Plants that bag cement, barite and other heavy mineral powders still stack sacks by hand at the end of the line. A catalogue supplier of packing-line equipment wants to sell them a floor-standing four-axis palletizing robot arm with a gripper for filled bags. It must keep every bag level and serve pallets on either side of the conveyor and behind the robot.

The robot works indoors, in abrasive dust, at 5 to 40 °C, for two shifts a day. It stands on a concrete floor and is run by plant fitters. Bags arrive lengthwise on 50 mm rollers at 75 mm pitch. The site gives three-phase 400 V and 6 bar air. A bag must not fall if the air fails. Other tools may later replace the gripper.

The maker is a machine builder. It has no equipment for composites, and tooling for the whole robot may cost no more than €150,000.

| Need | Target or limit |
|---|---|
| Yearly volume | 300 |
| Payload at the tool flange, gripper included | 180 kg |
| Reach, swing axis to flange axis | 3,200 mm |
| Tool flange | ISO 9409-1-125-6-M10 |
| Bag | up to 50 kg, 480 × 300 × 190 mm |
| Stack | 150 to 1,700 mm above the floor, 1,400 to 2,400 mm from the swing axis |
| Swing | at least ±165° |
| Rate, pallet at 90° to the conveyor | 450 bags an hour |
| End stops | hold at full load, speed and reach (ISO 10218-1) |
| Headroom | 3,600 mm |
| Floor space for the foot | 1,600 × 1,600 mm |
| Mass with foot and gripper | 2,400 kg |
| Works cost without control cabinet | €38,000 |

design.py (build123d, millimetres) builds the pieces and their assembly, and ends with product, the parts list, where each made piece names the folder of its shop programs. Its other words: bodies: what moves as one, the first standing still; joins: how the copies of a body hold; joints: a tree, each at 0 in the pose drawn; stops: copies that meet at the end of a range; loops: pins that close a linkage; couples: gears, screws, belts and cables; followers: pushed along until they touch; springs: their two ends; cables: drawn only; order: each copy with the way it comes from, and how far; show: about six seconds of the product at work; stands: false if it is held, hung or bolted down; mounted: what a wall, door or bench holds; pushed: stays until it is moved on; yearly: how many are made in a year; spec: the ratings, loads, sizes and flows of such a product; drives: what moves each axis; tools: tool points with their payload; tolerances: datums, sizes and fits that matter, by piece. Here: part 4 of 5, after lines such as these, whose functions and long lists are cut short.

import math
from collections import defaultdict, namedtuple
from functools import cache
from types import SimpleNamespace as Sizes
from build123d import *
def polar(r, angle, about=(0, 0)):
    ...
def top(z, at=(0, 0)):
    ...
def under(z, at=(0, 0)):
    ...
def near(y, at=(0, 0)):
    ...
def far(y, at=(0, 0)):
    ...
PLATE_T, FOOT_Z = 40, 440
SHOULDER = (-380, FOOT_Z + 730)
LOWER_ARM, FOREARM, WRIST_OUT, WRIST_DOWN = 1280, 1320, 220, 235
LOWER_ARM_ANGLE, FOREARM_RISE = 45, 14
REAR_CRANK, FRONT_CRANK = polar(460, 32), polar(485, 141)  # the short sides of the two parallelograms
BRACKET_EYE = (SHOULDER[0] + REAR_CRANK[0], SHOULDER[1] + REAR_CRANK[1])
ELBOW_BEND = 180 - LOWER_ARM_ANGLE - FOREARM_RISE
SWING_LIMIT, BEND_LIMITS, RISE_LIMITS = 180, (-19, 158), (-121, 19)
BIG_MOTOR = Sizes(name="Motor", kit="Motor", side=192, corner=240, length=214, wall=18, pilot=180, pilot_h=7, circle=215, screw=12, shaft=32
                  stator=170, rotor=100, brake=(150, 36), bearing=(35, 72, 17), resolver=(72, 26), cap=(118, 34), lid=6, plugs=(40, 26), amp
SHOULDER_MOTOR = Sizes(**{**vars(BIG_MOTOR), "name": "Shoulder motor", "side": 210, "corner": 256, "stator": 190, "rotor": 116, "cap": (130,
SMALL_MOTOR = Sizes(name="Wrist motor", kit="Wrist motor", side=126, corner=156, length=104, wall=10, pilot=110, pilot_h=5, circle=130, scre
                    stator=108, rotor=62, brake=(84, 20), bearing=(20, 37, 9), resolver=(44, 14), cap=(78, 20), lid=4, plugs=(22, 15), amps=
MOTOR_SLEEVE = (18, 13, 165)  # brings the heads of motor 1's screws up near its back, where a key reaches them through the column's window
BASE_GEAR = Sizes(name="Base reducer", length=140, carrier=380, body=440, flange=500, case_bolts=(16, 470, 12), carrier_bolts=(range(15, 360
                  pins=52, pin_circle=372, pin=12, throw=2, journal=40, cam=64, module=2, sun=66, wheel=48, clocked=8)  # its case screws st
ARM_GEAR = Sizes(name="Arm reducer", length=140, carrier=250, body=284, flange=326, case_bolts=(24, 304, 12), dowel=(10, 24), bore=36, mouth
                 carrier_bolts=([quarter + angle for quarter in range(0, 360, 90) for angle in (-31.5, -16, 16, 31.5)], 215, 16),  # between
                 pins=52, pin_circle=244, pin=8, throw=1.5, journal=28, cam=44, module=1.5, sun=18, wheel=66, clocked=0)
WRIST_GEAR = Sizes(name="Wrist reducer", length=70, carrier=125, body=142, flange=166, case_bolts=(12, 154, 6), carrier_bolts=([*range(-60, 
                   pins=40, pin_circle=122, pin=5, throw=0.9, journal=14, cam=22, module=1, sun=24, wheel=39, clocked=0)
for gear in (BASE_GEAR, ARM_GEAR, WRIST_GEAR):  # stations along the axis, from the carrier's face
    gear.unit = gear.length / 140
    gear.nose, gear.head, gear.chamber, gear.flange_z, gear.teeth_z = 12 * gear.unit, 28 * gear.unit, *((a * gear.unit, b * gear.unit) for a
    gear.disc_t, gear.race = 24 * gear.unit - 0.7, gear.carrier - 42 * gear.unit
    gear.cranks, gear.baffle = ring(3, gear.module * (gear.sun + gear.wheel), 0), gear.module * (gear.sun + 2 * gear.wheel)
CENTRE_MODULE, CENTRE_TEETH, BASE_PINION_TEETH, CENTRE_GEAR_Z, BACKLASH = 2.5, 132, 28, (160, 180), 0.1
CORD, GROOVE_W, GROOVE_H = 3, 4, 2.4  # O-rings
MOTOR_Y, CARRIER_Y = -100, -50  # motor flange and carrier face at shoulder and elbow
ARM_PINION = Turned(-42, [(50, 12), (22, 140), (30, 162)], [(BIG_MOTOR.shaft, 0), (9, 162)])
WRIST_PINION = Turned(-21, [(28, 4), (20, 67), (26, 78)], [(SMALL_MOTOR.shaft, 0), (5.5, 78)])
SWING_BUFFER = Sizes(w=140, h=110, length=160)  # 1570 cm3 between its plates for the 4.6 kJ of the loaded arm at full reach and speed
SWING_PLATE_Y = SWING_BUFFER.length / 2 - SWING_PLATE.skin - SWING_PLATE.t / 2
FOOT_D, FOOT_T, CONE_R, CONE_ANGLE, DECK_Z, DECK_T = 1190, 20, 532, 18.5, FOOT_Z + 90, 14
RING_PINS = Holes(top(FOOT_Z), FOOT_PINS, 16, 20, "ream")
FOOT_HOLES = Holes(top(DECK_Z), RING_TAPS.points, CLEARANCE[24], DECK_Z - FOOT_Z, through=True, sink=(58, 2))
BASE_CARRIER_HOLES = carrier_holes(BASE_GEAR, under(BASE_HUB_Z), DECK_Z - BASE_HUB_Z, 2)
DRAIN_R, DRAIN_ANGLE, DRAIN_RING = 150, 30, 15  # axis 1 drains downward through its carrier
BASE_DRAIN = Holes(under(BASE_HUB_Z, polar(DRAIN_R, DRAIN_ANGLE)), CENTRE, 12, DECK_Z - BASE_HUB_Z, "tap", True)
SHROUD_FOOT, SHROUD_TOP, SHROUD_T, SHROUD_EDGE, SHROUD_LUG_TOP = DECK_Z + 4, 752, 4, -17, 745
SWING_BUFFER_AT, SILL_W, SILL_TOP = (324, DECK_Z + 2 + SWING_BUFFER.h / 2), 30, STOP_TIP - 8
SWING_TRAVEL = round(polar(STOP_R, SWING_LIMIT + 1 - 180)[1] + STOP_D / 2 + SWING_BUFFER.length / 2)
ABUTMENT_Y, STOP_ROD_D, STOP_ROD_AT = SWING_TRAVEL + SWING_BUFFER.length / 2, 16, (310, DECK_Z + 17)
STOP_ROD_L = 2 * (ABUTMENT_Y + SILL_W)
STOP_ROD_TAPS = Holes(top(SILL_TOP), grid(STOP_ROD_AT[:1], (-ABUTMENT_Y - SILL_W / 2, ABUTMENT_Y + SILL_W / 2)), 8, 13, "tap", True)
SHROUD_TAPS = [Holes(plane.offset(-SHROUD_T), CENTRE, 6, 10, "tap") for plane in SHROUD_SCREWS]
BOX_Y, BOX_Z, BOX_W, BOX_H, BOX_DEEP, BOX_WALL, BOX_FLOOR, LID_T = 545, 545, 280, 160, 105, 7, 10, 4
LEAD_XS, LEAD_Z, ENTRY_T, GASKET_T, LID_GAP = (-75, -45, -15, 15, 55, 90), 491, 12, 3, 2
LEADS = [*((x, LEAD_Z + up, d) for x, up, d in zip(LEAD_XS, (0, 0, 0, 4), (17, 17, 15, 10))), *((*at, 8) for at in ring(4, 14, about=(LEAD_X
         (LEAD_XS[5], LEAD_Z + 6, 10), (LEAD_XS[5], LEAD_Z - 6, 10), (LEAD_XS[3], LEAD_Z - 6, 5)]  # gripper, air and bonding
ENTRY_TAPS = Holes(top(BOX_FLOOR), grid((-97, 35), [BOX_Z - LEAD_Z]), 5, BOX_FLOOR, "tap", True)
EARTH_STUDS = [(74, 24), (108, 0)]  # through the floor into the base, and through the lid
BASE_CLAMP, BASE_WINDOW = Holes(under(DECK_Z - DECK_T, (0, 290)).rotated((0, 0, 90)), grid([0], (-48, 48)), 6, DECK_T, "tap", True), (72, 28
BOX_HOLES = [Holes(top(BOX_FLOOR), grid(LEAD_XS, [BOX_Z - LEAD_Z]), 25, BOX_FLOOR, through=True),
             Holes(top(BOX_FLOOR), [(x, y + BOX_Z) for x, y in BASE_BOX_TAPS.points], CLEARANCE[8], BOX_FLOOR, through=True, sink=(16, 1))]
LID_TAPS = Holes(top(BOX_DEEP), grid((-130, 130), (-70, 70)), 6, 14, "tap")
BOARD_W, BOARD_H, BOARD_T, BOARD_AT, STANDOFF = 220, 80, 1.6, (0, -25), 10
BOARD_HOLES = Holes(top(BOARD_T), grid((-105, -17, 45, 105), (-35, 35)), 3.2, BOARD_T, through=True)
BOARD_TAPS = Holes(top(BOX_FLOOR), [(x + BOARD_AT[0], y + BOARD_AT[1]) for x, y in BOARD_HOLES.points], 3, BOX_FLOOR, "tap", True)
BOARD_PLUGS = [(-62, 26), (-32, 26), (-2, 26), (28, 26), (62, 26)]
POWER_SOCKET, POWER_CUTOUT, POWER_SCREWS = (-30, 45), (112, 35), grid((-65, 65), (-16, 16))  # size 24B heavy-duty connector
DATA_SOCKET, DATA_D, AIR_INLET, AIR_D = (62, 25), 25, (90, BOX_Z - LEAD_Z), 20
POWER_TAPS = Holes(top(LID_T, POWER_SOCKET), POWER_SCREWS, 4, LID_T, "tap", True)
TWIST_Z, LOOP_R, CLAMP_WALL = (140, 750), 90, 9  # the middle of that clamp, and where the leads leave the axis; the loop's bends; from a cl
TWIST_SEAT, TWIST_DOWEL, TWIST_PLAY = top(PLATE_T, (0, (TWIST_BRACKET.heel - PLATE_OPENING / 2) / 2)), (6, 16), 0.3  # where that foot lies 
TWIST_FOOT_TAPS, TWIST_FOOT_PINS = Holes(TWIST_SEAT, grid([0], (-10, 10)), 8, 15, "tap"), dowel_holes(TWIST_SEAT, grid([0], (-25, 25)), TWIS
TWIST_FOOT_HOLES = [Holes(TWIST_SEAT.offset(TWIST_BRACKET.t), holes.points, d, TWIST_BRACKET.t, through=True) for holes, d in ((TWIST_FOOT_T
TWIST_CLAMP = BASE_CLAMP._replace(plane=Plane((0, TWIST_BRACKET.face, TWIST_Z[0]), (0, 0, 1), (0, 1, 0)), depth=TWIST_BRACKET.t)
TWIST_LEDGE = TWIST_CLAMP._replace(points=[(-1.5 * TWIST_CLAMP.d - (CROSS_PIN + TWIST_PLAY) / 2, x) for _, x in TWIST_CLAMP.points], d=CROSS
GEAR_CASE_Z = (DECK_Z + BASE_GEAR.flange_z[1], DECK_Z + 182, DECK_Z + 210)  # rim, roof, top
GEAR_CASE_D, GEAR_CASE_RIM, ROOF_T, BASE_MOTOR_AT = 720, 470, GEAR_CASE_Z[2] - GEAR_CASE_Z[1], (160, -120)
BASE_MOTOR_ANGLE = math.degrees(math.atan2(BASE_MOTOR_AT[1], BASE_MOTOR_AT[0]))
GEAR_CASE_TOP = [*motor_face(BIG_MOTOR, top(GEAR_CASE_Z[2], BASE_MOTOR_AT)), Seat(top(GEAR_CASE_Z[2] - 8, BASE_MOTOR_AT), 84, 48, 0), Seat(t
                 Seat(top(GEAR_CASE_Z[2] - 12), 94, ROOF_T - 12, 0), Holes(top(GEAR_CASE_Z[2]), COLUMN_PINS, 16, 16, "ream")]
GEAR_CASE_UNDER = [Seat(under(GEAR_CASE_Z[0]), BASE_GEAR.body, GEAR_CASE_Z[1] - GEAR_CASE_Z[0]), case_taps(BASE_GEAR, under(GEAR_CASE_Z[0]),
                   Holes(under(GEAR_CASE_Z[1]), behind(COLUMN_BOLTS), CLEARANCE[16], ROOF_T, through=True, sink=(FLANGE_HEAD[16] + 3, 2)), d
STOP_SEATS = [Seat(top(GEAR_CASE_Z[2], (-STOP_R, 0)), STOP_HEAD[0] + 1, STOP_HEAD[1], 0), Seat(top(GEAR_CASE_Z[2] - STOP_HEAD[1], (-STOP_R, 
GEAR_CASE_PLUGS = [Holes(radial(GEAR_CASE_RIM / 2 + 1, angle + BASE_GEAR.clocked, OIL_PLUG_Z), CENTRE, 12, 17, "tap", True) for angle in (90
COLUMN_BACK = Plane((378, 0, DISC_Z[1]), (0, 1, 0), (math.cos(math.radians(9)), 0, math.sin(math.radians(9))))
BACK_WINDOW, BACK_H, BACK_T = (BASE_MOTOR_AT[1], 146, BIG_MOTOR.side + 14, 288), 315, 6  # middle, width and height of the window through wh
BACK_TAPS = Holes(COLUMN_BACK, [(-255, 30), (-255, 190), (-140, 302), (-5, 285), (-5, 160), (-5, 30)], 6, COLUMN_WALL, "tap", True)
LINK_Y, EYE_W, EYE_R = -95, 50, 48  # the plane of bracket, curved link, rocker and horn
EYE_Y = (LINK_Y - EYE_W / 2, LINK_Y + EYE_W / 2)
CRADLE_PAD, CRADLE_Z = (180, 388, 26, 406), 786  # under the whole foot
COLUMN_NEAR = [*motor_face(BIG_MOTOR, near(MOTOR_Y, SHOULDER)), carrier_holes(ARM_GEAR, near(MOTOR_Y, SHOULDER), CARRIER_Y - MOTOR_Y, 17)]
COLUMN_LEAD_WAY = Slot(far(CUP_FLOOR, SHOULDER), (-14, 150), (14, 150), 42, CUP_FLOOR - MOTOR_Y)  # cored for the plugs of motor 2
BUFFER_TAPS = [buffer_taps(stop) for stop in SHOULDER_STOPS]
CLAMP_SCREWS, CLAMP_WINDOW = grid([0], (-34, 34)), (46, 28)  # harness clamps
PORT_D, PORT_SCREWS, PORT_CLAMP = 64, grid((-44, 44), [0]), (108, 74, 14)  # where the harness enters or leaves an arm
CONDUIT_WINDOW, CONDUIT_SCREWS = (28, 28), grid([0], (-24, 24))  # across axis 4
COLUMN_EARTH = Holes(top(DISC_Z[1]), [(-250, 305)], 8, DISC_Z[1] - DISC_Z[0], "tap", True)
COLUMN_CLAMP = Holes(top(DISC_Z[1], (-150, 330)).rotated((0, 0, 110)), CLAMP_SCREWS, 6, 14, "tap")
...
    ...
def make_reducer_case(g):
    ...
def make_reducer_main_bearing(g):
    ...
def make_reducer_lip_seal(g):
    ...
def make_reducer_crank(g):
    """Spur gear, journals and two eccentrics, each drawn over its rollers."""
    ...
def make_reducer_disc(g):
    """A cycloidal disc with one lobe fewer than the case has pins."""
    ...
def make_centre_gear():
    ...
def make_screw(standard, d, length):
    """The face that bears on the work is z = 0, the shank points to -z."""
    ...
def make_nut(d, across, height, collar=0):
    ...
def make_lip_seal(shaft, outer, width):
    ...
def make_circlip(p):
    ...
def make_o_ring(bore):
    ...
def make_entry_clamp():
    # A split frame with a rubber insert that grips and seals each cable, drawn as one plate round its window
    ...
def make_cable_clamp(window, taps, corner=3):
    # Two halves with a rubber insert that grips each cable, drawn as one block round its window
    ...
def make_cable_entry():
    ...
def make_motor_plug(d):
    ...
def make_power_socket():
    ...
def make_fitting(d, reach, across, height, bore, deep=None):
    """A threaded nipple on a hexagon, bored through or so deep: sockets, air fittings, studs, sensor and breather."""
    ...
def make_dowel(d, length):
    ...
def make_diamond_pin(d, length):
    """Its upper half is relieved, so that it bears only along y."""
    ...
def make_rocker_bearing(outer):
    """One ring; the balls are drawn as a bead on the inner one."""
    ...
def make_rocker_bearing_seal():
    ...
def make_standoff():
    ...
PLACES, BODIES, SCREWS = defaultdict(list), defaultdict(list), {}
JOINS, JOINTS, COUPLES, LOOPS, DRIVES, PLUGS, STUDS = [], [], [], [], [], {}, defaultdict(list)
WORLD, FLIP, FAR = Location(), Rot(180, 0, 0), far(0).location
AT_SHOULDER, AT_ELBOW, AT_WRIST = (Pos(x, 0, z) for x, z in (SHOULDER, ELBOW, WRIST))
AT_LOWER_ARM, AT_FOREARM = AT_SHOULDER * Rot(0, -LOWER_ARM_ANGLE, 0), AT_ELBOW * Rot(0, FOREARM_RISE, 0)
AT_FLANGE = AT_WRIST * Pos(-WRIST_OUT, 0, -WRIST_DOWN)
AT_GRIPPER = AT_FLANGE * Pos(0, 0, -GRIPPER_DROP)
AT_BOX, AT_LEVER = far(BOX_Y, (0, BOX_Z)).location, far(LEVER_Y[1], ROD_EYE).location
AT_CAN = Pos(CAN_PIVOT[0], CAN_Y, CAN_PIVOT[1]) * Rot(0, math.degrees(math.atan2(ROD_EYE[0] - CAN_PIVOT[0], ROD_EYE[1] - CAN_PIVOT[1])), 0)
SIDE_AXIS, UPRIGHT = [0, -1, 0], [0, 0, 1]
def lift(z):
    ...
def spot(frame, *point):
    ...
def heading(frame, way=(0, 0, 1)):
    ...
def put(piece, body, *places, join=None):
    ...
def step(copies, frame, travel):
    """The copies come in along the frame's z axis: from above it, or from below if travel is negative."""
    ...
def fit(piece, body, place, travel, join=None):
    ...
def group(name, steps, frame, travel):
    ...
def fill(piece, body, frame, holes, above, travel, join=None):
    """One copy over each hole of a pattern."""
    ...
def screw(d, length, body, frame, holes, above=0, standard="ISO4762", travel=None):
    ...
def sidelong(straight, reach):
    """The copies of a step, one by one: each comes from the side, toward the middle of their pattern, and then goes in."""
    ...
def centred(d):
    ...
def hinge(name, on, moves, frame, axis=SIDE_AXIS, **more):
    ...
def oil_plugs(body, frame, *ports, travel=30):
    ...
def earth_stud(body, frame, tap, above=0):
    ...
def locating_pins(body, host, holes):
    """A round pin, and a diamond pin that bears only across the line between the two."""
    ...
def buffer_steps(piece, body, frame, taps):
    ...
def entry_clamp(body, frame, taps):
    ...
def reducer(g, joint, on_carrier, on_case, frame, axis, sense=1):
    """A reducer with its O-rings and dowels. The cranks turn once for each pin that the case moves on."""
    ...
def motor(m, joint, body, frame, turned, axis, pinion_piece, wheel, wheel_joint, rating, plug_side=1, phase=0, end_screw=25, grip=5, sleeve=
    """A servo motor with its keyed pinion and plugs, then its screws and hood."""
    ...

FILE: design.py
def bearings(p, eye, on_eye, on_pin, frame, width=EYE_W):
    """Circlips, two tapered roller bearings back to back on their spacer, two lip seals, and the sleeve on the +z side of an eye."""
    steps = [fit(f"{p.name} circlip", on_eye, frame * lift(z), 60 if z > 0 else -60, (eye, "snap")) for z in p.clips]
    for side, last in ((frame * FLIP, "spacer"), (frame, "sleeve")):
        steps += [step(put(f"{p.name} bearing cup", on_eye, side * lift(p.back), join=(eye, "press")) + put(f"{p.name} bearing cone", on_pin, side * lift(p.back)), side, 60),
                  fit(f"{p.name} lip seal", on_eye, side * lift(width / 2 - 1) * FLIP, -30, (eye, "press")), fit(f"{p.name} {last}", on_pin, frame, width)]
    return steps


def locknut(body, frame):
    return [fit("Pin washer", body, frame, 50), fit("Pin locknut", body, frame * lift(PIN_WASHER[2]), 50)]


def fork_pin(p, body, frame, *caps):
    return [fit(f"{p.name} pin", body, frame, -2 * p.half - 50), *(fit(cap, body, frame, -40) for cap in caps), *locknut(body, frame * lift(p.half))]


def cable_clamp(piece, body, frame, taps, window):
    grip = window[1] + 11
    return [fit(piece, body, frame * taps.plane.location, 30), screw(taps.d, 5 * round((grip + 1.5 * taps.d) / 5), body, frame, taps, grip)]


def pedestal_steps():
    return [{"put": put("Floor plate", "base", WORLD)}, fit("Pedestal shell", "base", WORLD, 100, ("Floor plate-1", "weld")),  # MAG fillet welds
            fit("Pedestal ring", "base", WORLD, 100, ("Pedestal shell-1", "weld")), *locating_pins("base", "Pedestal ring-1", RING_PINS)]


def bracket_steps():
    """The harness bracket with its clamp is lowered into the open pedestal."""
    foot_pins = fill("Dowel {}x{}".format(*TWIST_DOWEL), "base", WORLD, TWIST_FOOT_PINS, -TWIST_FOOT_PINS.depth, 40, ("Floor plate-1", "press"))
    ledge = fill("Cross pin", "base", WORLD, TWIST_LEDGE, BAR - TWIST_LEDGE.depth, 40, ("Harness bracket-1", "press"))
    bracket = [{"put": put("Harness bracket", "base", WORLD)}, ledge, *cable_clamp("Base clamp", "base", WORLD, TWIST_CLAMP, BASE_WINDOW)]
    return [foot_pins, *group("harness bracket", bracket, WORLD, FOOT_Z), screw(8, 20, "base", WORLD, TWIST_FOOT_HOLES[0], travel=FOOT_Z)]


def swing_steps():
    """Base with its trailing stop, reducer 1, gear case, motor 1 and column."""
    g, frame, motor_frame = BASE_GEAR, lift(DECK_Z), under(GEAR_CASE_Z[2], BASE_MOTOR_AT).location
    trailing = Pos(SWING_BUFFER_AT[0], 0, SWING_BUFFER_AT[1])
    cushion = [{"put": put("Swing buffer", "swing buffer", trailing)},
               *(fit("Swing plate", "swing buffer", trailing * Pos(0, side * SWING_PLATE_Y, 0), SWING_BUFFER.h + 20, ("Swing buffer-1", "press")) for side in (-1, 1))]
    hinge("swing", "base", "column", frame * lift(g.head), UPRIGHT, range=[-SWING_LIMIT, SWING_LIMIT])
    JOINTS.append({"name": "swing buffer", "type": "slide", "on": "base", "moves": "swing buffer", "at": spot(far(0, STOP_ROD_AT).location), "axis": [0, 1, 0], "range": [-SWING_TRAVEL, SWING_TRAVEL]})
    unit, _ = reducer(g, "swing", "base", "column", frame, UPRIGHT)
    unit[0]["put"] += put("Centre gear", "centre gear", frame)
    unit.append(fit("Drain O-ring", "base", frame * Pos(*polar(DRAIN_R, DRAIN_ANGLE), GROOVE_H / 2), -20))
    hinge("centre gear", "column", "centre gear", frame * lift(g.length), UPRIGHT)
    COUPLES.append({"follows": "centre gear", "drive": "swing", "ratio": -g.pins * g.wheel / g.sun - 1, "between": ["Centre gear-1", "Base reducer carrier-1"], "unit": True})
    drive = [{"put": put("Gear case", "column", WORLD)}, *group("base reducer", unit, frame, -120), screw(12, 50, "column", WORLD, GEAR_CASE_UNDER[1], 24, travel=130),
             fit("Tube lip seal", "column", under(GEAR_CASE_Z[2]).location, -30, ("Gear case-1", "press")), *oil_plugs("column", WORLD, *GEAR_CASE_PLUGS, travel=150),
             *motor(BIG_MOTOR, "swing", "column", motor_frame, -90, UPRIGHT, "Base pinion", "Centre gear-1", ("centre gear", -CENTRE_TEETH / BASE_PINION_TEETH), (4000, 12000, 105), -1, 180 - BASE_MOTOR_ANGLE,
                    sleeve=MOTOR_SLEEVE[2]),
             fit("Stop pin", "column", STOP_SEATS[0].plane.location, 200), fill("Dowel 16x30", "column", WORLD, GEAR_CASE_TOP[-1], -GEAR_CASE_TOP[-1].depth, 40, ("Gear case-1", "press")),
             fit("Column", "column", WORLD, 350), fill("Flange screw M16x45", "column", WORLD, GEAR_CASE_UNDER[2], 0, 200), *(fill("Lifting plug", "column", WORLD, taps, 0, 30) for taps in LIFTING_TAPS)]
    foot = [{"put": put("Base", "base", WORLD)}, fit("Cable tube", "base", frame, 200), *cable_clamp("Base clamp", "base", WORLD, BASE_CLAMP, BASE_WINDOW),
            *group("swing buffer", cushion, trailing, 250), fit("Stop rod", "base", far(-STOP_ROD_L / 2, STOP_ROD_AT).location, STOP_ROD_L + 20), screw(8, 8, "base", WORLD, STOP_ROD_TAPS, -3, "ISO4026")]
    # The pedestal is on a stand, so that the driver reaches the carrier's screws through the floor plate.
    return [*bracket_steps(), *group("base", foot, WORLD, 100), fill("Foot washer", "base", WORLD, FOOT_HOLES, 0, 20), screw(24, 120, "base", WORLD, FOOT_HOLES, 4, "ISO4017"),
            *group("column", drive, frame, 260), screw(16, 50, "base", WORLD, BASE_CARRIER_HOLES, travel=600), *oil_plugs("base", WORLD, BASE_DRAIN)]


def arm_steps():
    g, frames, wheels = ARM_GEAR, [AT_SHOULDER * far(CARRIER_Y).location, AT_FOREARM * far(CARRIER_Y).location], []
    hinge("shoulder", "column", "lower arm", frames[0] * lift(g.head), range=[0, 180 - LOWER_ARM_ANGLE])
    # The elbow's range is that over all shoulder angles. At any one of them it has the part that the rocker's range leaves it, since the rocker turns back by shoulder and elbow together.
    hinge("elbow", "lower arm", "forearm", frames[1] * lift(g.head), range=[bend - ELBOW_BEND for bend in BEND_LIMITS], after={"shoulder": 90})
    hinge("rocker", "forearm", "rocker", AT_ELBOW * Pos(0, EYE_Y[1] - 6, 0), range=[rise - FOREARM_RISE for rise in RISE_LIMITS])
    arm = [{"put": put("Lower arm", "lower arm", AT_LOWER_ARM)}, *oil_plugs("lower arm", AT_LOWER_ARM, *ARM_PLUGS, *ARM_TOOLING),
           fit("Lever pin", "lower arm", AT_LEVER, -160), fit("Lever sleeve", "lower arm", AT_LEVER, 160)]
    for k, (joint, other) in enumerate((("shoulder", "column"), ("elbow", "forearm"))):
        unit, wheel = reducer(g, joint, other, "lower arm", frames[k], SIDE_AXIS, 1 - 2 * k)
        wheels.append((wheel, (f"{joint} crank 1", -g.wheel / g.sun), ((4900, 4350)[k], 12250, 100)))
        hatch = AT_LOWER_ARM * HATCH_TAPS[k].plane.location
        arm += [*group(f"{joint} reducer", unit, frames[k], -100), screw(12, 50, "lower arm", AT_LOWER_ARM, ARM_CASE_TAPS[k], 24, travel=150),
                fit("Arm hatch", "lower arm", hatch, 40), screw(6, 16, "lower arm", AT_LOWER_ARM, HATCH_TAPS[k], HATCH_T, "ISO7380"),
                *entry_clamp("lower arm", hatch, HATCH_PORT_TAPS), earth_stud("lower arm", AT_LOWER_ARM, ARM_EARTHS[k], HATCH_T)]
    forearm = [{"put": put("Forearm", "forearm", AT_FOREARM)}, *(part for taps in FOREARM_PORT_TAPS for part in entry_clamp("forearm", AT_FOREARM, taps)),
               earth_stud("forearm", AT_FOREARM, FOREARM_EARTH), *buffer_steps("Fold buffer", "forearm", AT_FOREARM, FOLD_TAPS)]
    seat, hub = AT_ELBOW * far(EYE_Y[1]).location, AT_FOREARM * near(EYE_Y[1]).location
    bearing = put("Rocker bearing outer ring", "rocker", seat * FLIP, join=("Rocker-1", "press")) + put("Rocker bearing inner ring", "forearm", seat * FLIP)
    bearing += put("Rocker bearing seal", "rocker", seat * FLIP, seat * lift(-ROCKER_BEARING[2]), join=(bearing[0], "press"))
    rocker = [{"put": put("Rocker", "rocker", AT_ELBOW)}, step(bearing, seat, 40), fit("Clamp ring", "rocker", seat, 80), screw(4, 12, "rocker", seat, CLAMP_RING_HOLES, standard="ISO10642"),
              fit("Elbow hub", "forearm", hub, 100, (bearing[1], "press")), *buffer_steps("Elbow buffer", "rocker", AT_ELBOW, RISE_TAPS)]
    long_pinion = dict(end_screw=180, grip=ARM_PINION.outside[-1][1])
    return [*(part for taps in BUFFER_TAPS for part in buffer_steps("Buffer", "column", WORLD, taps)),
            *group("lower arm", arm, FAR, 600), screw(16, 55, "column", WORLD, COLUMN_NEAR[2], travel=260),
            *motor(SHOULDER_MOTOR, "shoulder", "column", AT_SHOULDER * far(MOTOR_Y).location, 180, SIDE_AXIS, "Arm pinion", *wheels[0], **long_pinion),
            *group("forearm", forearm, FAR, -200), *group("rocker", rocker, FAR, -100), screw(16, 55, "forearm", hub, HUB_CUTS[1], travel=120),
            *motor(BIG_MOTOR, "elbow", "forearm", AT_FOREARM * far(MOTOR_Y).location, -90, SIDE_AXIS, "Arm pinion", *wheels[1], **long_pinion)]

def wrist_steps():
    g, frame = WRIST_GEAR, AT_WRIST * under(WRIST_CARRIER_Z, FLANGE_AXIS).location
    hinge("pitch", "forearm", "wrist", AT_WRIST)
    hinge("flange", "wrist", "gripper", frame * lift(g.head), UPRIGHT, range=[-350, 350])
    unit, wheel = reducer(g, "flange", "wrist", "gripper", frame, UPRIGHT)
    output = [*unit, fit("Tool flange", "gripper", AT_FLANGE, -80), screw(6, 25, "gripper", AT_FLANGE, FLANGE_CASE_TAPS, 12, travel=80), *oil_plugs("gripper", AT_FLANGE, FLANGE_DRAIN)]
    wrist = [{"put": put("Wrist housing", "wrist", AT_WRIST)}, *group("wrist reducer", output, frame, 100), fill("Flange screw M8x20", "wrist", AT_WRIST, WRIST_TOP[2], 0, 180),
             *motor(SMALL_MOTOR, "flange", "wrist", AT_WRIST * under(WRIST_MOTOR_Z, FLANGE_AXIS).location, 90, UPRIGHT, "Wrist pinion", wheel, ("flange crank 1", -g.wheel / g.sun), (330, 1000, 300), -1,
                    end_screw=90, grip=WRIST_PINION.outside[-1][1]),
             *oil_plugs("wrist", AT_WRIST, WRIST_FILLER[0]), *cable_clamp("Conduit clamp", "wrist", AT_WRIST, WRIST_CLAMP, CONDUIT_WINDOW)]
    return [*bearings(WRIST_PIVOT, "Forearm-1", "forearm", "wrist", AT_WRIST * FAR, FOREARM_W), *group("wrist", wrist, Rot(0, -90, 0), 200), *fork_pin(WRIST_PIVOT, "wrist", AT_WRIST * FAR, "Wrist cap")]


def link_steps():
    foot, rear, front, horn = (frame * far(LINK_Y, crank).location for frame, crank in ((AT_SHOULDER, REAR_CRANK), (AT_ELBOW, REAR_CRANK), (AT_ELBOW, FRONT_CRANK), (AT_WRIST, FRONT_CRANK)))
    hinge("curved link", "column", "curved link", foot)
    hinge("upper link", "rocker", "upper link", front)
    LOOPS.extend([{"between": ["curved link", "rocker"], "at": spot(rear), "axis": SIDE_AXIS}, {"between": ["upper link", "wrist"], "at": spot(horn), "axis": SIDE_AXIS}])
    return [*bearings(LINK_PIVOT, "Column-1", "column", "curved link", foot), *bearings(LINK_PIVOT, "Rocker-1", "rocker", "curved link", rear),
            *bearings(LINK_PIVOT, "Rocker-1", "rocker", "upper link", front * FLIP), *bearings(LINK_PIVOT, "Wrist housing-1", "wrist", "upper link", horn * FLIP),
            step(put("Curved link", "curved link", Pos(BRACKET_EYE[0], 0, BRACKET_EYE[1]) * Rot(0, -LOWER_ARM_ANGLE, 0)), Rot(0, 85, 0), 300),
            *fork_pin(LINK_PIVOT, "curved link", foot), *fork_pin(LINK_PIVOT, "curved link", rear),
            step(put("Upper link", "upper link", AT_ELBOW * Pos(FRONT_CRANK[0], 0, FRONT_CRANK[1]) * Rot(0, FOREARM_RISE, 0)), FAR, -60),
            step(put("Stub pin", "upper link", front * FLIP, horn * FLIP), FAR, 90)]


def balancer_steps():
    piston, cradle, outer = AT_CAN * lift(PISTON_Z), Pos(CAN_PIVOT[0], CAN_Y, CRADLE_Z), AT_LEVER * lift(LEVER_GRIP)
    lid, head, eye = AT_CAN * lift(CAN_ENDS[0] - HEAD_T + HEAD_SPIGOT), AT_CAN * lift(CAN_ENDS[1] + HEAD_T - HEAD_SPIGOT) * FLIP, AT_CAN * lift(CAN_REACH)
    hinge("can", "column", "can", AT_CAN)
    JOINTS.append({"name": "balancer rod", "type": "slide", "on": "can", "moves": "balancer rod", "at": spot(head), "axis": heading(AT_CAN), "range": [-85, 200]})  # the lever moves it, and the shoulder's stops end its stroke
    LOOPS.append({"between": ["balancer rod", "lower arm"], "at": spot(eye), "axis": SIDE_AXIS, "type": "ball"})
    # The can is closed in a press, and pinned in with the arm upright and the rod drawn out by a jack; the order has it as drawn
    plunger = [{"put": put("Piston", "balancer rod", piston)}, fit("Balancer rod", "balancer rod", piston, -600, ("Piston-1", "press")), {"put": put("Guide band", "balancer rod", piston), "in_place": "wound"},
               *(fit(name, "can", piston, 600) for name in reversed(SPRINGS))]
    steps = [{"put": put("Can", "can", AT_CAN)}, *(fit("Trunnion", "can", AT_CAN * side, 50, ("Can-1", "weld")) for side in (FAR, FAR * FLIP)),  # TIG welds
             *group("plunger", plunger, AT_CAN, -750), *group("can head", [{"put": put("Can head", "can", head)}, fit("Rod bush", "can", head, 40, ("Can head-1", "press"))], AT_CAN, 200),
             fit("Can lid", "can", lid, -30), fill("Tie rod", "can", lid, TIE_HOLES._replace(plane=top(0)), -14, -TIE_ROD_L - 20),
             *(fill("Tie rod nut", "can", end, TIE_HOLES._replace(plane=under(0)), 0, 30) for end in (lid, head)), fit("Breather", "can", lid * FLIP, 30),
             step(put("Balancer eye", "balancer rod", eye) + put("Balancer eye ball", "lower arm", eye), eye, 60), screw(8, 25, "balancer rod", eye, EYE_CLAMP_TAP, BIG_EYE.thick / 2 + 1)]
    for k, side in enumerate((1, -1), 1):
        plate, bush = (plane(CAN_Y - side * CRADLE_HALF + back, CAN_PIVOT).location for plane, back in ((near, CRADLE_T * (side < 0)), (near if side > 0 else far, 0)))
        steps += group(f"cradle side {k}", [{"put": put("Cradle side", "column", plate)}, fit("Trunnion bush", "column", bush, -40, (f"Cradle side-{k}", "press"))], bush, 60)
    steps += [fit("Cradle foot", "column", cradle, -30), screw(12, 35, "column", cradle, CRADLE_FOOT_HOLES[0])]
    return [*group("counterbalance", steps, FAR, 600), screw(16, 50, "column", WORLD, CRADLE_TAPS, CRADLE_T, travel=500), fit("Lever sleeve", "lower arm", outer * FLIP, -160), *locknut("lower arm", outer)]


def cover_steps():
    lid, board = AT_BOX * lift(BOX_DEEP + LID_GAP), AT_BOX * Pos(*BOARD_AT, BOX_FLOOR + STANDOFF)
    panel = [{"put": put("Box lid", "base", lid)}, fit("Motor socket", "base", lid * POWER_TAPS.plane.location, 30), screw(4, 8, "base", lid, POWER_TAPS, 4)]
    for name, at in (("Data socket", DATA_SOCKET), ("Air inlet", AIR_INLET), ("Earth stud", EARTH_STUDS[1])):
        panel += [fit(name, "base", lid * Pos(*at, LID_T), 30), fit(f"{name} nut", "base", lid * Pos(*at) * FLIP, 30)]
    return [*cable_clamp("Harness clamp", "column", WORLD, COLUMN_CLAMP, CLAMP_WINDOW), earth_stud("column", WORLD, COLUMN_EARTH),
            fit("Column cover", "column", COLUMN_BACK.location, 200), screw(6, 16, "column", WORLD, BACK_TAPS, BACK_T, "ISO7380"),
            *({"put": put("Shroud", "base", Rot(0, 0, 90 + 90 * side)), "path": [[0, side, 2], [0, 600 * side, 0]]} for side in (-1, 1)),
            *(part for hole in SHROUD_TAPS for part in (fill("Shroud washer", "base", WORLD, hole, SHROUD_T, 20), screw(6, 12, "base", WORLD, hole, SHROUD_T + 1.6, "ISO7380"))),
            fit("Connector box", "base", AT_BOX, 200), screw(8, 20, "base", AT_BOX, BOX_HOLES[1]._replace(points=BOX_HOLES[1].points[:-1]), travel=130), fit("Earth stud", "base", AT_BOX * Pos(*EARTH_STUDS[0], BOX_FLOOR - 1), 130),
            fit("Cable entry", "base", AT_BOX, 120), screw(5, 20, "base", AT_BOX, ENTRY_TAPS, ENTRY_T, travel=120), fill("Standoff", "base", AT_BOX, BOARD_TAPS, 0, 120),
            fit("Resolver board", "base", board, 120), screw(3, 6, "base", board, BOARD_HOLES, travel=120), fit("Box gasket", "base", AT_BOX * lift(BOX_DEEP), 20), fill("Lid spacer", "base", AT_BOX, LID_TAPS, 0, 20),
            *group("connector panel", panel, lid, 40), screw(6, 16, "base", AT_BOX, LID_TAPS, LID_GAP + LID_T, "ISO7380")]


GRIPPER_HALVES = [AT_GRIPPER, AT_GRIPPER * Rot(0, 0, 180)]
AT_CYLINDER, AT_PRESSER = Pos(CYLINDER_PIVOT[0], CYLINDER_Y, CYLINDER_PIVOT[1]) * Rot(0, 90, 0), Pos(PRESSER_X, 0, -GRIP_T)
JAW_SWITCHES = [AT_CYLINDER * far(JAW_CYLINDER.tube / 2, (0, z)).location for z in (-70, -70 - JAW_CYLINDER.stroke)]
PRESSER_SWITCHES = [AT_PRESSER * far(PRESSER_BODY[1] / 2, at).location * Rot(0, 0, 90) for at in ((-10, -50), (10, -22 - PRESSER_STROKE))]


def jaw_steps(k, half):
    side = ("rear", "front")[k - 1]
    jaw, barrel, ram, presser = (f"{side} {name}" for name in ("jaw", "barrel", "ram", "presser"))
    bar, cylinder, guide = half * Pos(FINGER_BAR[0], 0, FINGER_BAR[1]), half * AT_CYLINDER, half * AT_PRESSER
    eye, outside = cylinder * lift(JAW_LEVER[0] - CYLINDER_PIVOT[0]), GRIP_T - JAW_Y
    hinge(jaw, "gripper", jaw, half * Pos(JAW_PIVOT[0], 0, JAW_PIVOT[1]), heading(half, SIDE_AXIS))
    hinge(barrel, "gripper", barrel, cylinder)
    JOINTS.extend([{"name": ram, "type": "slide", "on": barrel, "moves": ram, "at": spot(cylinder), "axis": heading(cylinder * FLIP), "range": [0, JAW_CYLINDER.stroke]},
                   {"name": presser, "type": "slide", "on": "gripper", "moves": presser, "at": spot(guide, 0, 0, -100), "axis": [0, 0, -1], "range": [0, PRESSER_STROKE]}])
    LOOPS.append({"between": [ram, jaw], "at": spot(eye), "axis": SIDE_AXIS, "type": "ball"})
    DRIVES.extend([{"joint": ram, "by": [f"Jaw cylinder-{k}", f"Jaw piston-{k}"], "rated": 1680, "peak": 1870, "speed": 250},
                   {"joint": presser, "by": [f"Presser cylinder-{k}", f"Presser piston-{k}"], "rated": 90, "peak": 120, "speed": 400}])  # pulling and pushing; the pressers run on 1.5 bar
    on = lambda plane: half * plane.location
    pressing = [{"put": put("Presser cylinder", "gripper", guide) + put("Presser piston", presser, guide) + put("Presser end switch", "gripper", *(half * at for at in PRESSER_SWITCHES))},
                fill("Presser air fitting", "gripper", guide, PRESSER_TAPS[1], 0, 30)]
    comb = [{"put": put("Finger bar", jaw, bar)}, step(put("Finger", jaw, *(half * Pos(0, y, 0) for y in FINGER_YS)), bar, -50),
            step(put("Side stay", jaw, *(stays := [half * Pos(GUIDE_X, y, FINGER_BAR[1]) * Rot(0, 90, 0) for y in STAY_YS])), stays[0], -50),
            *(fill("Cross pin", jaw, bar, holes, 0, 40, (f"Finger bar-{k}", "press")) for holes in BAR_PINS),
            step(put("Guide pin", jaw, *(half * Pos(GUIDE_X, y, GUIDE_Z[0]) for y in STAY_YS)), bar, 160), *(screw(8, 8, jaw, stay, STAY_CUTS[1], standard="ISO4026") for stay in stays),
            step(put("Jaw lever arm", jaw, on(near(JAW_Y))) + put("Jaw arm", jaw, on(near(outside))), bar, 60), screw(8, 45, jaw, bar * FLIP, BAR_HOLES[2]),
            step(put("Jaw tie", jaw, on(near(0, JAW_TIE))), bar, 200), *(screw(8, 30, jaw, on(plane), centred(8)) for plane in (near(-outside, JAW_TIE), far(outside, JAW_TIE)))]
    actuator = [{"put": put("Jaw cylinder", barrel, cylinder) + put("Jaw cylinder tube", barrel, cylinder) + put("Jaw piston", ram, cylinder) + put("Jaw end switch", barrel, *(half * at for at in JAW_SWITCHES))},
                fill("Jaw air fitting", barrel, cylinder, JAW_PORTS, 0, 30), fit("Rod nut", ram, cylinder * lift(JAW_ROD_END - 8), 50), step(put("Jaw rod end", ram, eye) + put("Jaw rod end ball", jaw, eye), eye, 40)]
    comb += [fit("Eye spacer", jaw, on(far(JAW_Y, JAW_LEVER)), 30), *group(f"{side} cylinder", actuator, half, 100), fit("Rod end screw", jaw, on(far(CYLINDER_Y + SMALL_EYE.wide / 2, JAW_LEVER)), 70)]
    for piece, y, bores, way in (("Cylinder lug", LUG_Y, [CYLINDER_PIVOT], -30), ("Cylinder hanger", HANGER_Y, [JAW_PIVOT, CYLINDER_PIVOT], 30), ("Jaw hanger", GRIP_T - HANGER_Y, [JAW_PIVOT], -30)):
        bushed = [{"put": put(piece, "gripper", on(near(y)))}, *(fit("Pivot bush", "gripper", on(near(y, at)), 30, (f"{piece}-{k}", "press")) for at in bores)]
        comb += group(f"{side} {piece.lower()}", bushed, on(near(y)), way)
    comb += [fit("Pivot screw", jaw, on(plane), 50) for plane in (near(-outside - 16, JAW_PIVOT), far(outside + 16, JAW_PIVOT))]
    return [*group(presser, pressing, half, -30), *group(jaw, comb, half * Rot(0, 92, 0), 500)]


def gripper_steps():
    valves, terminals, post = (AT_GRIPPER * Pos(*at) for at in ((VALVE_X, 0), (TERMINAL_X, 0), POST_AT))
    steps = [{"put": put("Gripper plate", "gripper", AT_GRIPPER)}, fit("Bag sensor", "gripper", AT_GRIPPER * under(-GRIP_T, SENSOR_AT).location, 40),
             fit("Plate grommet", "gripper", AT_GRIPPER * Pos(*LEAD_HOLE), 40, ("Gripper plate-1", "snap")), fill("Dowel 10x24", "gripper", AT_GRIPPER, GRIP_DOWEL, -GRIP_T, 30, ("Gripper plate-1", "press")),
             fit("Conduit post", "gripper", post, 30), screw(8, 30, "gripper", post, POST_TAPS[0], GRIP_T), *cable_clamp("Conduit clamp", "gripper", post, POST_TAPS[1], CONDUIT_WINDOW)]
    for hoses, leads in zip(HOSE_CLAMPS[:2], HOSE_CLAMPS[2:]):
        steps += cable_clamp("Hose clamp", "gripper", AT_GRIPPER, hoses, HOSE_WINDOW) + cable_clamp("Lead clamp", "gripper", AT_GRIPPER, leads, LEAD_WINDOW)
    for k, half in enumerate(GRIPPER_HALVES, 1):
        steps += jaw_steps(k, half)
    steps += [screw(8, 30, "gripper", AT_GRIPPER, GRIP_HOLES[0], standard="ISO10642"), fit("Gripper spacer", "gripper", AT_GRIPPER, 100), *sidelong(screw(10, 30, "gripper", AT_GRIPPER, GRIP_HOLES[1], 15, travel=35), 50),
              fill("Dowel 10x24", "gripper", AT_GRIPPER, SPACER_TOP[1], -15, 30, ("Gripper spacer-1", "press")),
              fit("Valve block", "gripper", valves, 30), screw(6, 25, "gripper", valves, UNIT_TAPS[0], GRIP_T),
              step(put("Terminal box", "gripper", terminals) + put("Terminal block", "gripper", terminals), terminals, 30), screw(6, 25, "gripper", terminals, UNIT_TAPS[1], GRIP_T)]
    steps = [*group("gripper", steps, AT_GRIPPER, -100), screw(10, 30, "gripper", AT_FLANGE, TOOL_TAPS, 15, travel=680)]
    for presser, half in zip(("rear presser", "front presser"), GRIPPER_HALVES):  # last, since they cover two of the flange's screws
        steps += [{"put": put("Presser plate", presser, half * lift(PRESSER_Z - PRESSER_T)), "path": [[0, 0, -30], [0, -600, 0]]},
                  screw(8, 12, presser, half * AT_PRESSER, PRESSER_TAPS[2], PRESSER_T, "ISO7380", 260)]
    return steps


ORDER = [*pedestal_steps(), *swing_steps(), *cover_steps(), *arm_steps(), *wrist_steps(), *link_steps(), *balancer_steps(), *gripper_steps()]


# Harness. A station is body, frame, point, direction and the way across the bundle; a lane is a cable's place in the bundle.
# It is made up and tested with its connector box, and fed in plugs first, through the base's window and link by link; the split clamps are then closed on it.
# The elbow motor's leads pass the hub with their contacts crimped on, and get their plug bodies there

def run(stations, lane=(0, 0)):
    points = []
    for body, frame, point, way, *across in stations:
        side = Vector(across[0]).normalized() if across else Vector()
        points.append([body, spot(frame, *(Vector(point) + side * lane[0] + Vector(way).normalized().cross(side) * lane[1])), heading(frame, way)])
    return points


def cable(d, finish, points):
    return {"d": d, "finish": finish, "through": points}

def harness():
    x, y, z, nx, ny, nz = (1, 0, 0), (0, 1, 0), (0, 0, 1), (-1, 0, 0), (0, -1, 0), (0, 0, -1)
    held, ports, panel = (0, 0, CLAMP_WINDOW[1] / 2 + CLAMP_WALL), [port.plane.origin for port in FOREARM_PORTS], BOX_Y + BOX_DEEP + LID_GAP - 12
    out = HATCH_T + PORT_CLAMP[2]
    riser_lanes = [(-22, 5), (-4, 5), (13, 5), (26.5, 5), *((u, -8.5) for u in (-27, -18, -9, 0, 10, 21, 30))]
    riser = [("base", WORLD, BASE_CLAMP.plane.origin - held + (0, along, 0), ny, x) for along in (10, -10)]
    loop_top, loop_foot = riser[-1][2].Z - LOOP_R, TWIST_Z[0] - 10
    riser += [*(("base", WORLD, (0, 2 * LOOP_R, level), nz, x) for level in (loop_top, loop_foot)), ("base", WORLD, (0, LOOP_R, loop_foot - LOOP_R), ny, x),
              *(("base", TWIST_CLAMP.plane.location * Pos(along, 0), held, x, y) for along in (-10, 10)), ("column", WORLD, (0, 0, TWIST_Z[1]), z, x)]
    arm = [("column", WORLD, (0, 62, 812), y, x), ("column", WORLD, (-80, 200, 800), (-0.6, 1, 0), (1, 0.6, 0)),
           *(("column", COLUMN_CLAMP.plane.location * Pos(along, 0), held, x, ny) for along in (-10, 10)),
           ("column", WORLD, (-260, 500, 960), (-0.5, 0.3, 1), (1, 0, 0.5)), ("lower arm", AT_LOWER_ARM, (0, HATCH_Y[0] + out, 0), ny, nz), ("lower arm", AT_LOWER_ARM, (0, HATCH_Y[0] - 20, 0), ny, nz),
           ("lower arm", AT_LOWER_ARM, (90, 225, 0), x, nz), ("lower arm", AT_LOWER_ARM, (LOWER_ARM - 80, 190, 0), x, nz), ("lower arm", AT_LOWER_ARM, (LOWER_ARM, HATCH_Y[1] - 5, 0), y, nz),
           ("lower arm", AT_LOWER_ARM, (LOWER_ARM, HATCH_Y[1] + out, 0), y, nz), ("forearm", AT_FOREARM, (-220, 420, 0), nx, nz), ("forearm", AT_FOREARM, ports[0] + (0, out, 0), ny, nz),
           ("forearm", AT_FOREARM, ports[0] + (0, -5, 0), ny, nz), ("forearm", AT_FOREARM, ports[0] + (-70, -70, 3), nx, nz), ("forearm", AT_FOREARM, ports[1] + (70, -70, 8), nx, nz),
           ("forearm", AT_FOREARM, ports[1] + (0, -5, 0), y, nz), ("forearm", AT_FOREARM, ports[1] + (0, out, 0), y, nz), ("wrist", AT_WRIST, (40, 220, -60), nx, nz)]
    # The conduit's loop lasts for half a turn of the flange each way, which lays a bag in any direction; the controller keeps to that while this gripper is on.
    conduit = [*(("wrist", AT_WRIST * WRIST_CLAMP.plane.location * Pos(along, 0), held, nx, y) for along in (12, -12)), ("wrist", AT_WRIST, (-314, 235, -90), (0, 1, -0.2), nz),
               ("gripper", AT_GRIPPER, (-94, 500, 200), (0, 1, -0.2), nz), ("gripper", AT_GRIPPER, (0, 595, 175), (1, 0, -0.15), nz), ("gripper", AT_GRIPPER, (94, 500, 150), (0, -1, -0.1), nz),
               *(("gripper", AT_GRIPPER * Pos(POST_AT[0], POST_AT[1] + along, POST[2]), held, ny, nz) for along in (12, -12))]
    under_bearing = [(-142, -47.5, (1, -0.5, 0)), (-111, -97, ny)]

    def from_box(k):
        """Lead k of the cable entry, as far as the top of the cable tube."""
        return run([("base", WORLD, (LEADS[k][0], BOX_Y + along, LEADS[k][1]), ny) for along in (25, -60)]) + run(riser, riser_lanes[k])

    def on_stud(body, k, way):
        return run([(body, STUDS[body][k], (0, 0, 16), way)])

    cables = [cable(CONDUIT_WINDOW[0], "black plastic", run(conduit))]
    for row, (finish, across) in enumerate((("orange plastic", 6), ("green plastic", -6))):  # motor with brake, then resolver with winding sensor
        for k, joint in enumerate(("swing", "shoulder", "elbow", "flange")):
            tail = PLUGS[joint][row] * lift(1.5 * (SMALL_MOTOR if joint == "flange" else BIG_MOTOR).plugs[row])
            plug, lead = tail.position, 4 * row + k
            start = [("base", WORLD, (LEAD_XS[k], panel, BOX_Z - POWER_SOCKET[1]), ny)]
            if row:
                start = [("base", AT_BOX, (BOARD_PLUGS[k][0], BOARD_PLUGS[k][1] + BOARD_AT[1], 30), z)]
                way = Vector(LEADS[lead][0], 0, LEADS[lead][1]) - Vector(BOARD_PLUGS[k][0], 0, BOX_Z)
                start += [("base", WORLD, Vector(BOARD_PLUGS[k][0], BOX_Y + 85 - 8 * k, BOX_Z) + way / 2, tuple(way))]
            points = run(start) + from_box(lead)
            if joint == "swing":
                points += run([("column", WORLD, (plug.X - 120, plug.Y + 40, 970), z), ("column", WORLD, (plug.X - 60, plug.Y + 20, 1040), (1, -0.3, 0))])
            elif joint == "shoulder":
                aside = math.copysign(COLUMN_LEAD_WAY.end[0], plug.X)
                points += run([("column", WORLD, (-95, 2 * across - 22, 840), nx), ("column", WORLD, (SHOULDER[0] + aside, -12, 958), z), ("column", WORLD, (SHOULDER[0] + aside, -74, 1020), ny)])
            elif joint == "elbow":
                side = math.copysign(6, (AT_FOREARM.inverse() * tail).position.Z)
                points += run(arm[:14], (-14, across)) + run([("forearm", AT_FOREARM, (-335, -15, 45 + side), (1, 0, -0.4)), *(("forearm", AT_FOREARM, (r, depth, side), way) for r, depth, way in under_bearing)])
            else:
                points += run(arm, (0, across)) + run([("wrist", AT_WRIST, (-112 - 16 * row, 112, 2), ny), ("wrist", AT_WRIST, (-120 - 12 * row, 55, 2), ny)])
            cables.append(cable(LEADS[lead][2], finish, points + run([(points[-1][0], tail, (0, 0, 0), nz)])))
    for lead, finish, inlet, across, unit in ((8, "grey plastic", DATA_SOCKET, -6, TERMINAL_X), (9, "blue plastic", AIR_INLET, 6, VALVE_X)):
        points = run([("base", WORLD, (inlet[0], panel, BOX_Z - inlet[1]), ny)]) + from_box(lead) + run(arm, (14, across)) + run(conduit, (0, across))
        points += run([("gripper", AT_GRIPPER, (LEAD_HOLE[0] - across, LEAD_HOLE[1], level), nz) for level in (80, -20)])
        cables.append(cable(LEADS[lead][2], finish, points + run([("gripper", AT_GRIPPER, (0.6 * unit, 110, -80), (unit, -130, 0)), ("gripper", AT_GRIPPER, (unit, 28, -18), z), ("gripper", AT_GRIPPER, (unit, 28, 0), z)])))
    cables.append(cable(6, "grey plastic", run([("base", AT_BOX, (*DATA_SOCKET, panel - BOX_Y), nz), ("base", AT_BOX, (BOARD_PLUGS[4][0], BOARD_PLUGS[4][1] + BOARD_AT[1], 30), nz)])))
    base_stud = (*EARTH_STUDS[0], BOX_FLOOR + 15)
    earths = [run([("base", AT_BOX, (*at, panel - BOX_Y), nz), ("base", AT_BOX * Pos(side, 0), base_stud, nz)]) for at, side in (((POWER_SOCKET[0] + 50, POWER_SOCKET[1] - 12), -3), (EARTH_STUDS[1], 3))]
    earths += [run([("base", AT_BOX, base_stud, z), ("base", AT_BOX, (44, 42, 58), (-1, 0.6, 0))]) + from_box(10) + run(arm[:4], (-7, -10.5)) + run([("column", WORLD, (-205, 365, 825), (-1, -0.4, 0))]) + on_stud("column", 0, nz),
               on_stud("column", 0, z) + run(arm[4:5], (-26, 0)) + on_stud("lower arm", 0, nz), on_stud("lower arm", 1, z) + run(arm[11:12], (-26, 0)) + on_stud("forearm", 0, nz)]
    cables += [cable(LEADS[10][2], "#9acd32 plastic", points) for points in earths]

    def branch(d, finish, unit, seat, lane, depth, body, end, way, turn_off=None):
        """A hose or lead from under the valve block or the terminal box, along the plate to its port."""
        clamp, turn_off = math.copysign(HOSE_LANE[0], unit), turn_off or (AT_GRIPPER.inverse() * end).position.X + 0.15 * unit
        stations = [("gripper", AT_GRIPPER, (unit + seat[0], seat[1], 0), nz), ("gripper", AT_GRIPPER, (unit + seat[0], seat[1], -17), nz), ("gripper", AT_GRIPPER, (unit + seat[0], 0.6 * lane, depth), (0, lane, 0))]
        stations += [("gripper", AT_GRIPPER, (at, lane, depth), (-unit, 0, 0)) for at in (clamp + 0.04 * unit, clamp - 0.04 * unit, *[turn_off] * (turn_off / clamp < 0.9))]
        cables.append(cable(d, finish, run(stations + [(body, end, (0, 0, 0), way)])))

    for k, (half, side) in enumerate(zip(GRIPPER_HALVES, ("rear", "front"))):
        way, (hoses, leads) = 2 * k - 1, (-GRIP_T - window[1] / 2 - CLAMP_WALL for window in (HOSE_WINDOW, LEAD_WINDOW))
        for j in (0, 1):
            branch(6, "blue plastic", VALVE_X, (-21 + 8 * j, 12 * way), way * (HOSE_LANE[1] + 4 - 8 * j), hoses, f"{side} barrel", half * AT_CYLINDER * JAW_PORTS.plane.location * Pos(*JAW_PORTS.points[j]) * Pos(*JAW_NIPPLE), x)
            branch(6, "blue plastic", VALVE_X, (8 * j, 12 * way), way * (86 - 8 * j), -45, "gripper", half * AT_PRESSER * PRESSER_TAPS[1].plane.location * Pos(*PRESSER_TAPS[1].points[j], 20), nz, 0.4 * VALVE_X)
            branch(3, "black plastic", TERMINAL_X, (22 - 5 * j, 12 * way), way * (HOSE_LANE[1] + 2 - 4 * j), leads, f"{side} barrel", half * JAW_SWITCHES[j] * Pos(-12, 0, 2.5), x)
            branch(3, "black plastic", TERMINAL_X, (-5 * j, -12 * way), -way * (80 + 5 * j), -30, "gripper", half * PRESSER_SWITCHES[j] * Pos(-12, 0, 3.5), (1, 0, -0.2))
    branch(4, "black plastic", TERMINAL_X, (8, -12), SENSOR_AT[1], -34, "gripper", AT_GRIPPER * Pos(SENSOR_AT[0] + 10, SENSOR_AT[1], -34), nx)
    branch(6, "grey plastic", TERMINAL_X, (8, -26), -128, -62, "gripper", AT_GRIPPER * Pos(VALVE_X, -26, 0), z)
    return cables


def copies(name, piece):
    return [place * piece for place in PLACES[name]]


if __name__ == "__main__":
    assembly = Compound(children=[
        *copies("Floor plate", make_floor_plate()),  # Floor plate
        *copies("Pedestal shell", make_pedestal_shell()),  # Pedestal shell
        *copies("Pedestal ring", make_pedestal_ring()),  # Pedestal ring
        *copies("Dowel 16x30", make_dowel(16, 30)),  # Dowel 16x30
        *copies("Diamond pin", make_diamond_pin(16, 30)),  # Diamond pin
        *copies("Base reducer carrier", make_reducer_carrier(BASE_GEAR)),  # Base reducer carrier
        *copies("Base reducer case", make_reducer_case(BASE_GEAR)),  # Base reducer case
        *copies("Base reducer main bearing", make_reducer_main_bearing(BASE_GEAR)),  # Base reducer main bearing
        *copies("Base reducer lip seal", make_reducer_lip_seal(BASE_GEAR)),  # Base reducer lip seal
        *copies("Base reducer crank", make_reducer_crank(BASE_GEAR)),  # Base reducer crank
        *copies("Base reducer disc", make_reducer_disc(BASE_GEAR)),  # Base reducer disc
        *copies("Base reducer face O-ring", make_o_ring(BASE_GEAR.face_ring)),  # Base reducer face O-ring
        *copies("Base reducer spigot O-ring", make_o_ring(BASE_GEAR.body - 5)),  # Base reducer spigot O-ring
        *copies("Centre gear", make_centre_gear()),  # Centre gear
        *copies("Drain O-ring", make_o_ring(DRAIN_RING)),  # Drain O-ring
        *copies("Gear case", make_gear_case()),  # Gear case
        *copies("Tube lip seal", make_lip_seal(90, 110, 12)),  # Tube lip seal
        *copies("Oil plug", make_screw("ISO4026", 12, 10)),  # Oil plug
        *copies("Motor housing", make_motor_housing(BIG_MOTOR)),  # Motor housing
        *copies("Motor stator", make_motor_stator(BIG_MOTOR)),  # Motor stator
        *copies("Motor rotor", make_motor_rotor(BIG_MOTOR)),  # Motor rotor
        *copies("Motor brake", make_motor_brake(BIG_MOTOR)),  # Motor brake
        *copies("Motor resolver", make_motor_resolver(BIG_MOTOR)),  # Motor resolver
        *copies("Motor bearing", make_ball_bearing(*BIG_MOTOR.bearing, 10)),  # Motor bearing
        *copies("Motor key", make_key(BIG_MOTOR)),  # Motor key
        *copies("Base pinion", make_base_pinion()),  # Base pinion
        *copies("Shaft end washer", make_ring(38, 9, 0, 4)),  # Shaft end washer
        *copies("Motor O-ring", make_o_ring(BIG_MOTOR.pilot - 5)),  # Motor O-ring
        *copies("Motor plug", make_motor_plug(BIG_MOTOR.plugs[0])),  # Motor plug
        *copies("Motor signal plug", make_motor_plug(BIG_MOTOR.plugs[1])),  # Motor signal plug
        *copies("Motor sleeve", make_motor_sleeve()),  # Motor sleeve
        *copies("Motor hood", make_motor_cap(BIG_MOTOR)),  # Motor hood
        *copies("Column", make_column()),  # Column
        *copies("Lifting plug", make_screw("ISO4026", 20, 16)),  # Lifting plug
        *copies("Base", make_base()),  # Base
        *copies("Cable tube", make_cable_tube()),  # Cable tube
        *copies("Base clamp", make_cable_clamp(BASE_WINDOW, BASE_CLAMP)),  # Base clamp
        *copies("Harness bracket", make_harness_bracket()),  # Harness bracket
        *copies("Swing buffer", make_swing_buffer()),  # Swing buffer
        *copies("Swing plate", make_swing_plate()),  # Swing plate
        *copies("Stop rod", make_stop_rod()),  # Stop rod
        *copies("Foot washer", make_ring(44, 25, 0, 4)),  # Foot washer
        *copies("Box lid", make_box_lid()),  # Box lid
        *copies("Motor socket", make_power_socket()),  # Motor socket
        *copies("Data socket", make_fitting(DATA_D, 18, 30, 24, 20, 14)),  # Data socket
        *copies("Data socket nut", make_nut(DATA_D, 30, 5)),  # Data socket nut
        *copies("Air inlet", make_fitting(AIR_D, 18, 24, 16, 10)),  # Air inlet
        *copies("Air inlet nut", make_nut(AIR_D, 24, 5)),  # Air inlet nut
        *copies("Earth stud", make_fitting(8, 20, 13, 16, 4, 6)),  # Earth stud
        *copies("Earth stud nut", make_nut(8, 13, 6.8)),  # Earth stud nut
        *copies("Harness clamp", make_cable_clamp(CLAMP_WINDOW, COLUMN_CLAMP)),  # Harness clamp
        *copies("Column cover", make_column_cover()),  # Column cover
        *copies("Shroud", make_shroud()),  # Shroud
        *copies("Shroud washer", make_ring(18, 6.4, 0, 1.6)),  # Shroud washer
        *copies("Connector box", make_connector_box()),  # Connector box
        *copies("Cable entry", make_cable_entry()),  # Cable entry
        *copies("Standoff", make_standoff()),  # Standoff
        *copies("Resolver board", make_resolver_board()),  # Resolver board
        *copies("Box gasket", make_box_gasket()),  # Box gasket
        *copies("Lid spacer", make_ring(12, 6.4, 0, LID_GAP)),  # Lid spacer
        *copies("Lower arm", make_lower_arm()),  # Lower arm
        *copies("Arm reducer carrier", make_reducer_carrier(ARM_GEAR)),  # Arm reducer carrier
        *copies("Arm reducer case", make_reducer_case(ARM_GEAR)),  # Arm reducer case
        *copies("Arm reducer main bearing", make_reducer_main_bearing(ARM_GEAR)),  # Arm reducer main bearing
        *copies("Arm reducer lip seal", make_reducer_lip_seal(ARM_GEAR)),  # Arm reducer lip seal
        *copies("Arm reducer crank", make_reducer_crank(ARM_GEAR)),  # Arm reducer crank
        *copies("Arm reducer disc", make_reducer_disc(ARM_GEAR)),  # Arm reducer disc
        *copies("Arm reducer face O-ring", make_o_ring(ARM_GEAR.face_ring)),  # Arm reducer face O-ring
        *copies("Arm reducer spigot O-ring", make_o_ring(ARM_GEAR.body - 5)),  # Arm reducer spigot O-ring
        *copies("Arm hatch", make_arm_hatch()),  # Arm hatch
        *copies("Entry clamp", make_entry_clamp()),  # Entry clamp
        *copies("Stop pin", make_stop_pin()),  # Stop pin
        *copies("Rocker", make_rocker()),  # Rocker
        *copies("Rocker bearing outer ring", make_rocker_bearing(outer=True)),  # Rocker bearing outer ring
        *copies("Rocker bearing inner ring", make_rocker_bearing(outer=False)),  # Rocker bearing inner ring
        *copies("Rocker bearing seal", make_rocker_bearing_seal()),  # Rocker bearing seal
        *copies("Clamp ring", make_clamp_ring()),  # Clamp ring
        *copies("Buffer", make_buffer()),  # Buffer
        *copies("Elbow buffer", make_elbow_buffer()),  # Elbow buffer
        *copies("Fold buffer", make_fold_buffer()),  # Fold buffer
        *copies("Shoulder motor housing", make_motor_housing(SHOULDER_MOTOR)),  # Shoulder motor housing
        *copies("Shoulder motor stator", make_motor_stator(SHOULDER_MOTOR)),  # Shoulder motor stator
        *copies("Shoulder motor rotor", make_motor_rotor(SHOULDER_MOTOR)),  # Shoulder motor rotor
        *copies("Shoulder motor brake", make_motor_brake(SHOULDER_MOTOR)),  # Shoulder motor brake
        *copies("Shoulder motor resolver", make_motor_resolver(SHOULDER_MOTOR)),  # Shoulder motor resolver
        *copies("Shoulder motor bearing", make_ball_bearing(*SHOULDER_MOTOR.bearing, 10)),  # Shoulder motor bearing
        *copies("Arm pinion", make_arm_pinion()),  # Arm pinion
        *copies("Shoulder motor hood", make_motor_cap(SHOULDER_MOTOR)),  # Shoulder motor hood
        *copies("Forearm", make_forearm()),  # Forearm
        *copies("Elbow hub", make_elbow_hub()),  # Elbow hub
        *copies("Wrist reducer carrier", make_reducer_carrier(WRIST_GEAR)),  # Wrist reducer carrier
        *copies("Wrist reducer case", make_reducer_case(WRIST_GEAR)),  # Wrist reducer case
        *copies("Wrist reducer main bearing", make_reducer_main_bearing(WRIST_GEAR)),  # Wrist reducer main bearing
        *copies("Wrist reducer lip seal", make_reducer_lip_seal(WRIST_GEAR)),  # Wrist reducer lip seal
        *copies("Wrist reducer crank", make_reducer_crank(WRIST_GEAR)),  # Wrist reducer crank
        *copies("Wrist reducer disc", make_reducer_disc(WRIST_GEAR)),  # Wrist reducer disc
        *copies("Wrist reducer face O-ring", make_o_ring(WRIST_GEAR.face_ring)),  # Wrist reducer face O-ring
        *copies("Wrist reducer spigot O-ring", make_o_ring(WRIST_GEAR.body - 5)),  # Wrist reducer spigot O-ring
        *copies("Tool flange", make_tool_flange()),  # Tool flange
        *copies("Dowel 6x16", make_dowel(*WRIST_GEAR.dowel)),  # Dowel 6x16
        *copies("Wrist housing", make_wrist_housing()),  # Wrist housing
        *copies("Wrist motor housing", make_motor_housing(SMALL_MOTOR)),  # Wrist motor housing
        *copies("Wrist motor stator", make_motor_stator(SMALL_MOTOR)),  # Wrist motor stator
        *copies("Wrist motor rotor", make_motor_rotor(SMALL_MOTOR)),  # Wrist motor rotor
        *copies("Wrist motor brake", make_motor_brake(SMALL_MOTOR)),  # Wrist motor brake
        *copies("Wrist motor resolver", make_motor_resolver(SMALL_MOTOR)),  # Wrist motor resolver
        *copies("Wrist motor bearing", make_ball_bearing(*SMALL_MOTOR.bearing, 10)),  # Wrist motor bearing
        *copies("Wrist motor key", make_key(SMALL_MOTOR)),  # Wrist motor key
        *copies("Wrist pinion", make_wrist_pinion()),  # Wrist pinion
        *copies("Wrist motor O-ring", make_o_ring(SMALL_MOTOR.pilot - 5)),  # Wrist motor O-ring
        *copies("Wrist motor plug", make_motor_plug(SMALL_MOTOR.plugs[0])),  # Wrist motor plug
        *copies("Wrist motor signal plug", make_motor_plug(SMALL_MOTOR.plugs[1])),  # Wrist motor signal plug
        *copies("Wrist motor hood", make_motor_cap(SMALL_MOTOR)),  # Wrist motor hood
        *copies("Conduit clamp", make_cable_clamp(CONDUIT_WINDOW, WRIST_CLAMP, CONDUIT_WINDOW[0] / 2)),  # Conduit clamp
        *copies("Wrist circlip", make_circlip(WRIST_PIVOT)),  # Wrist circlip
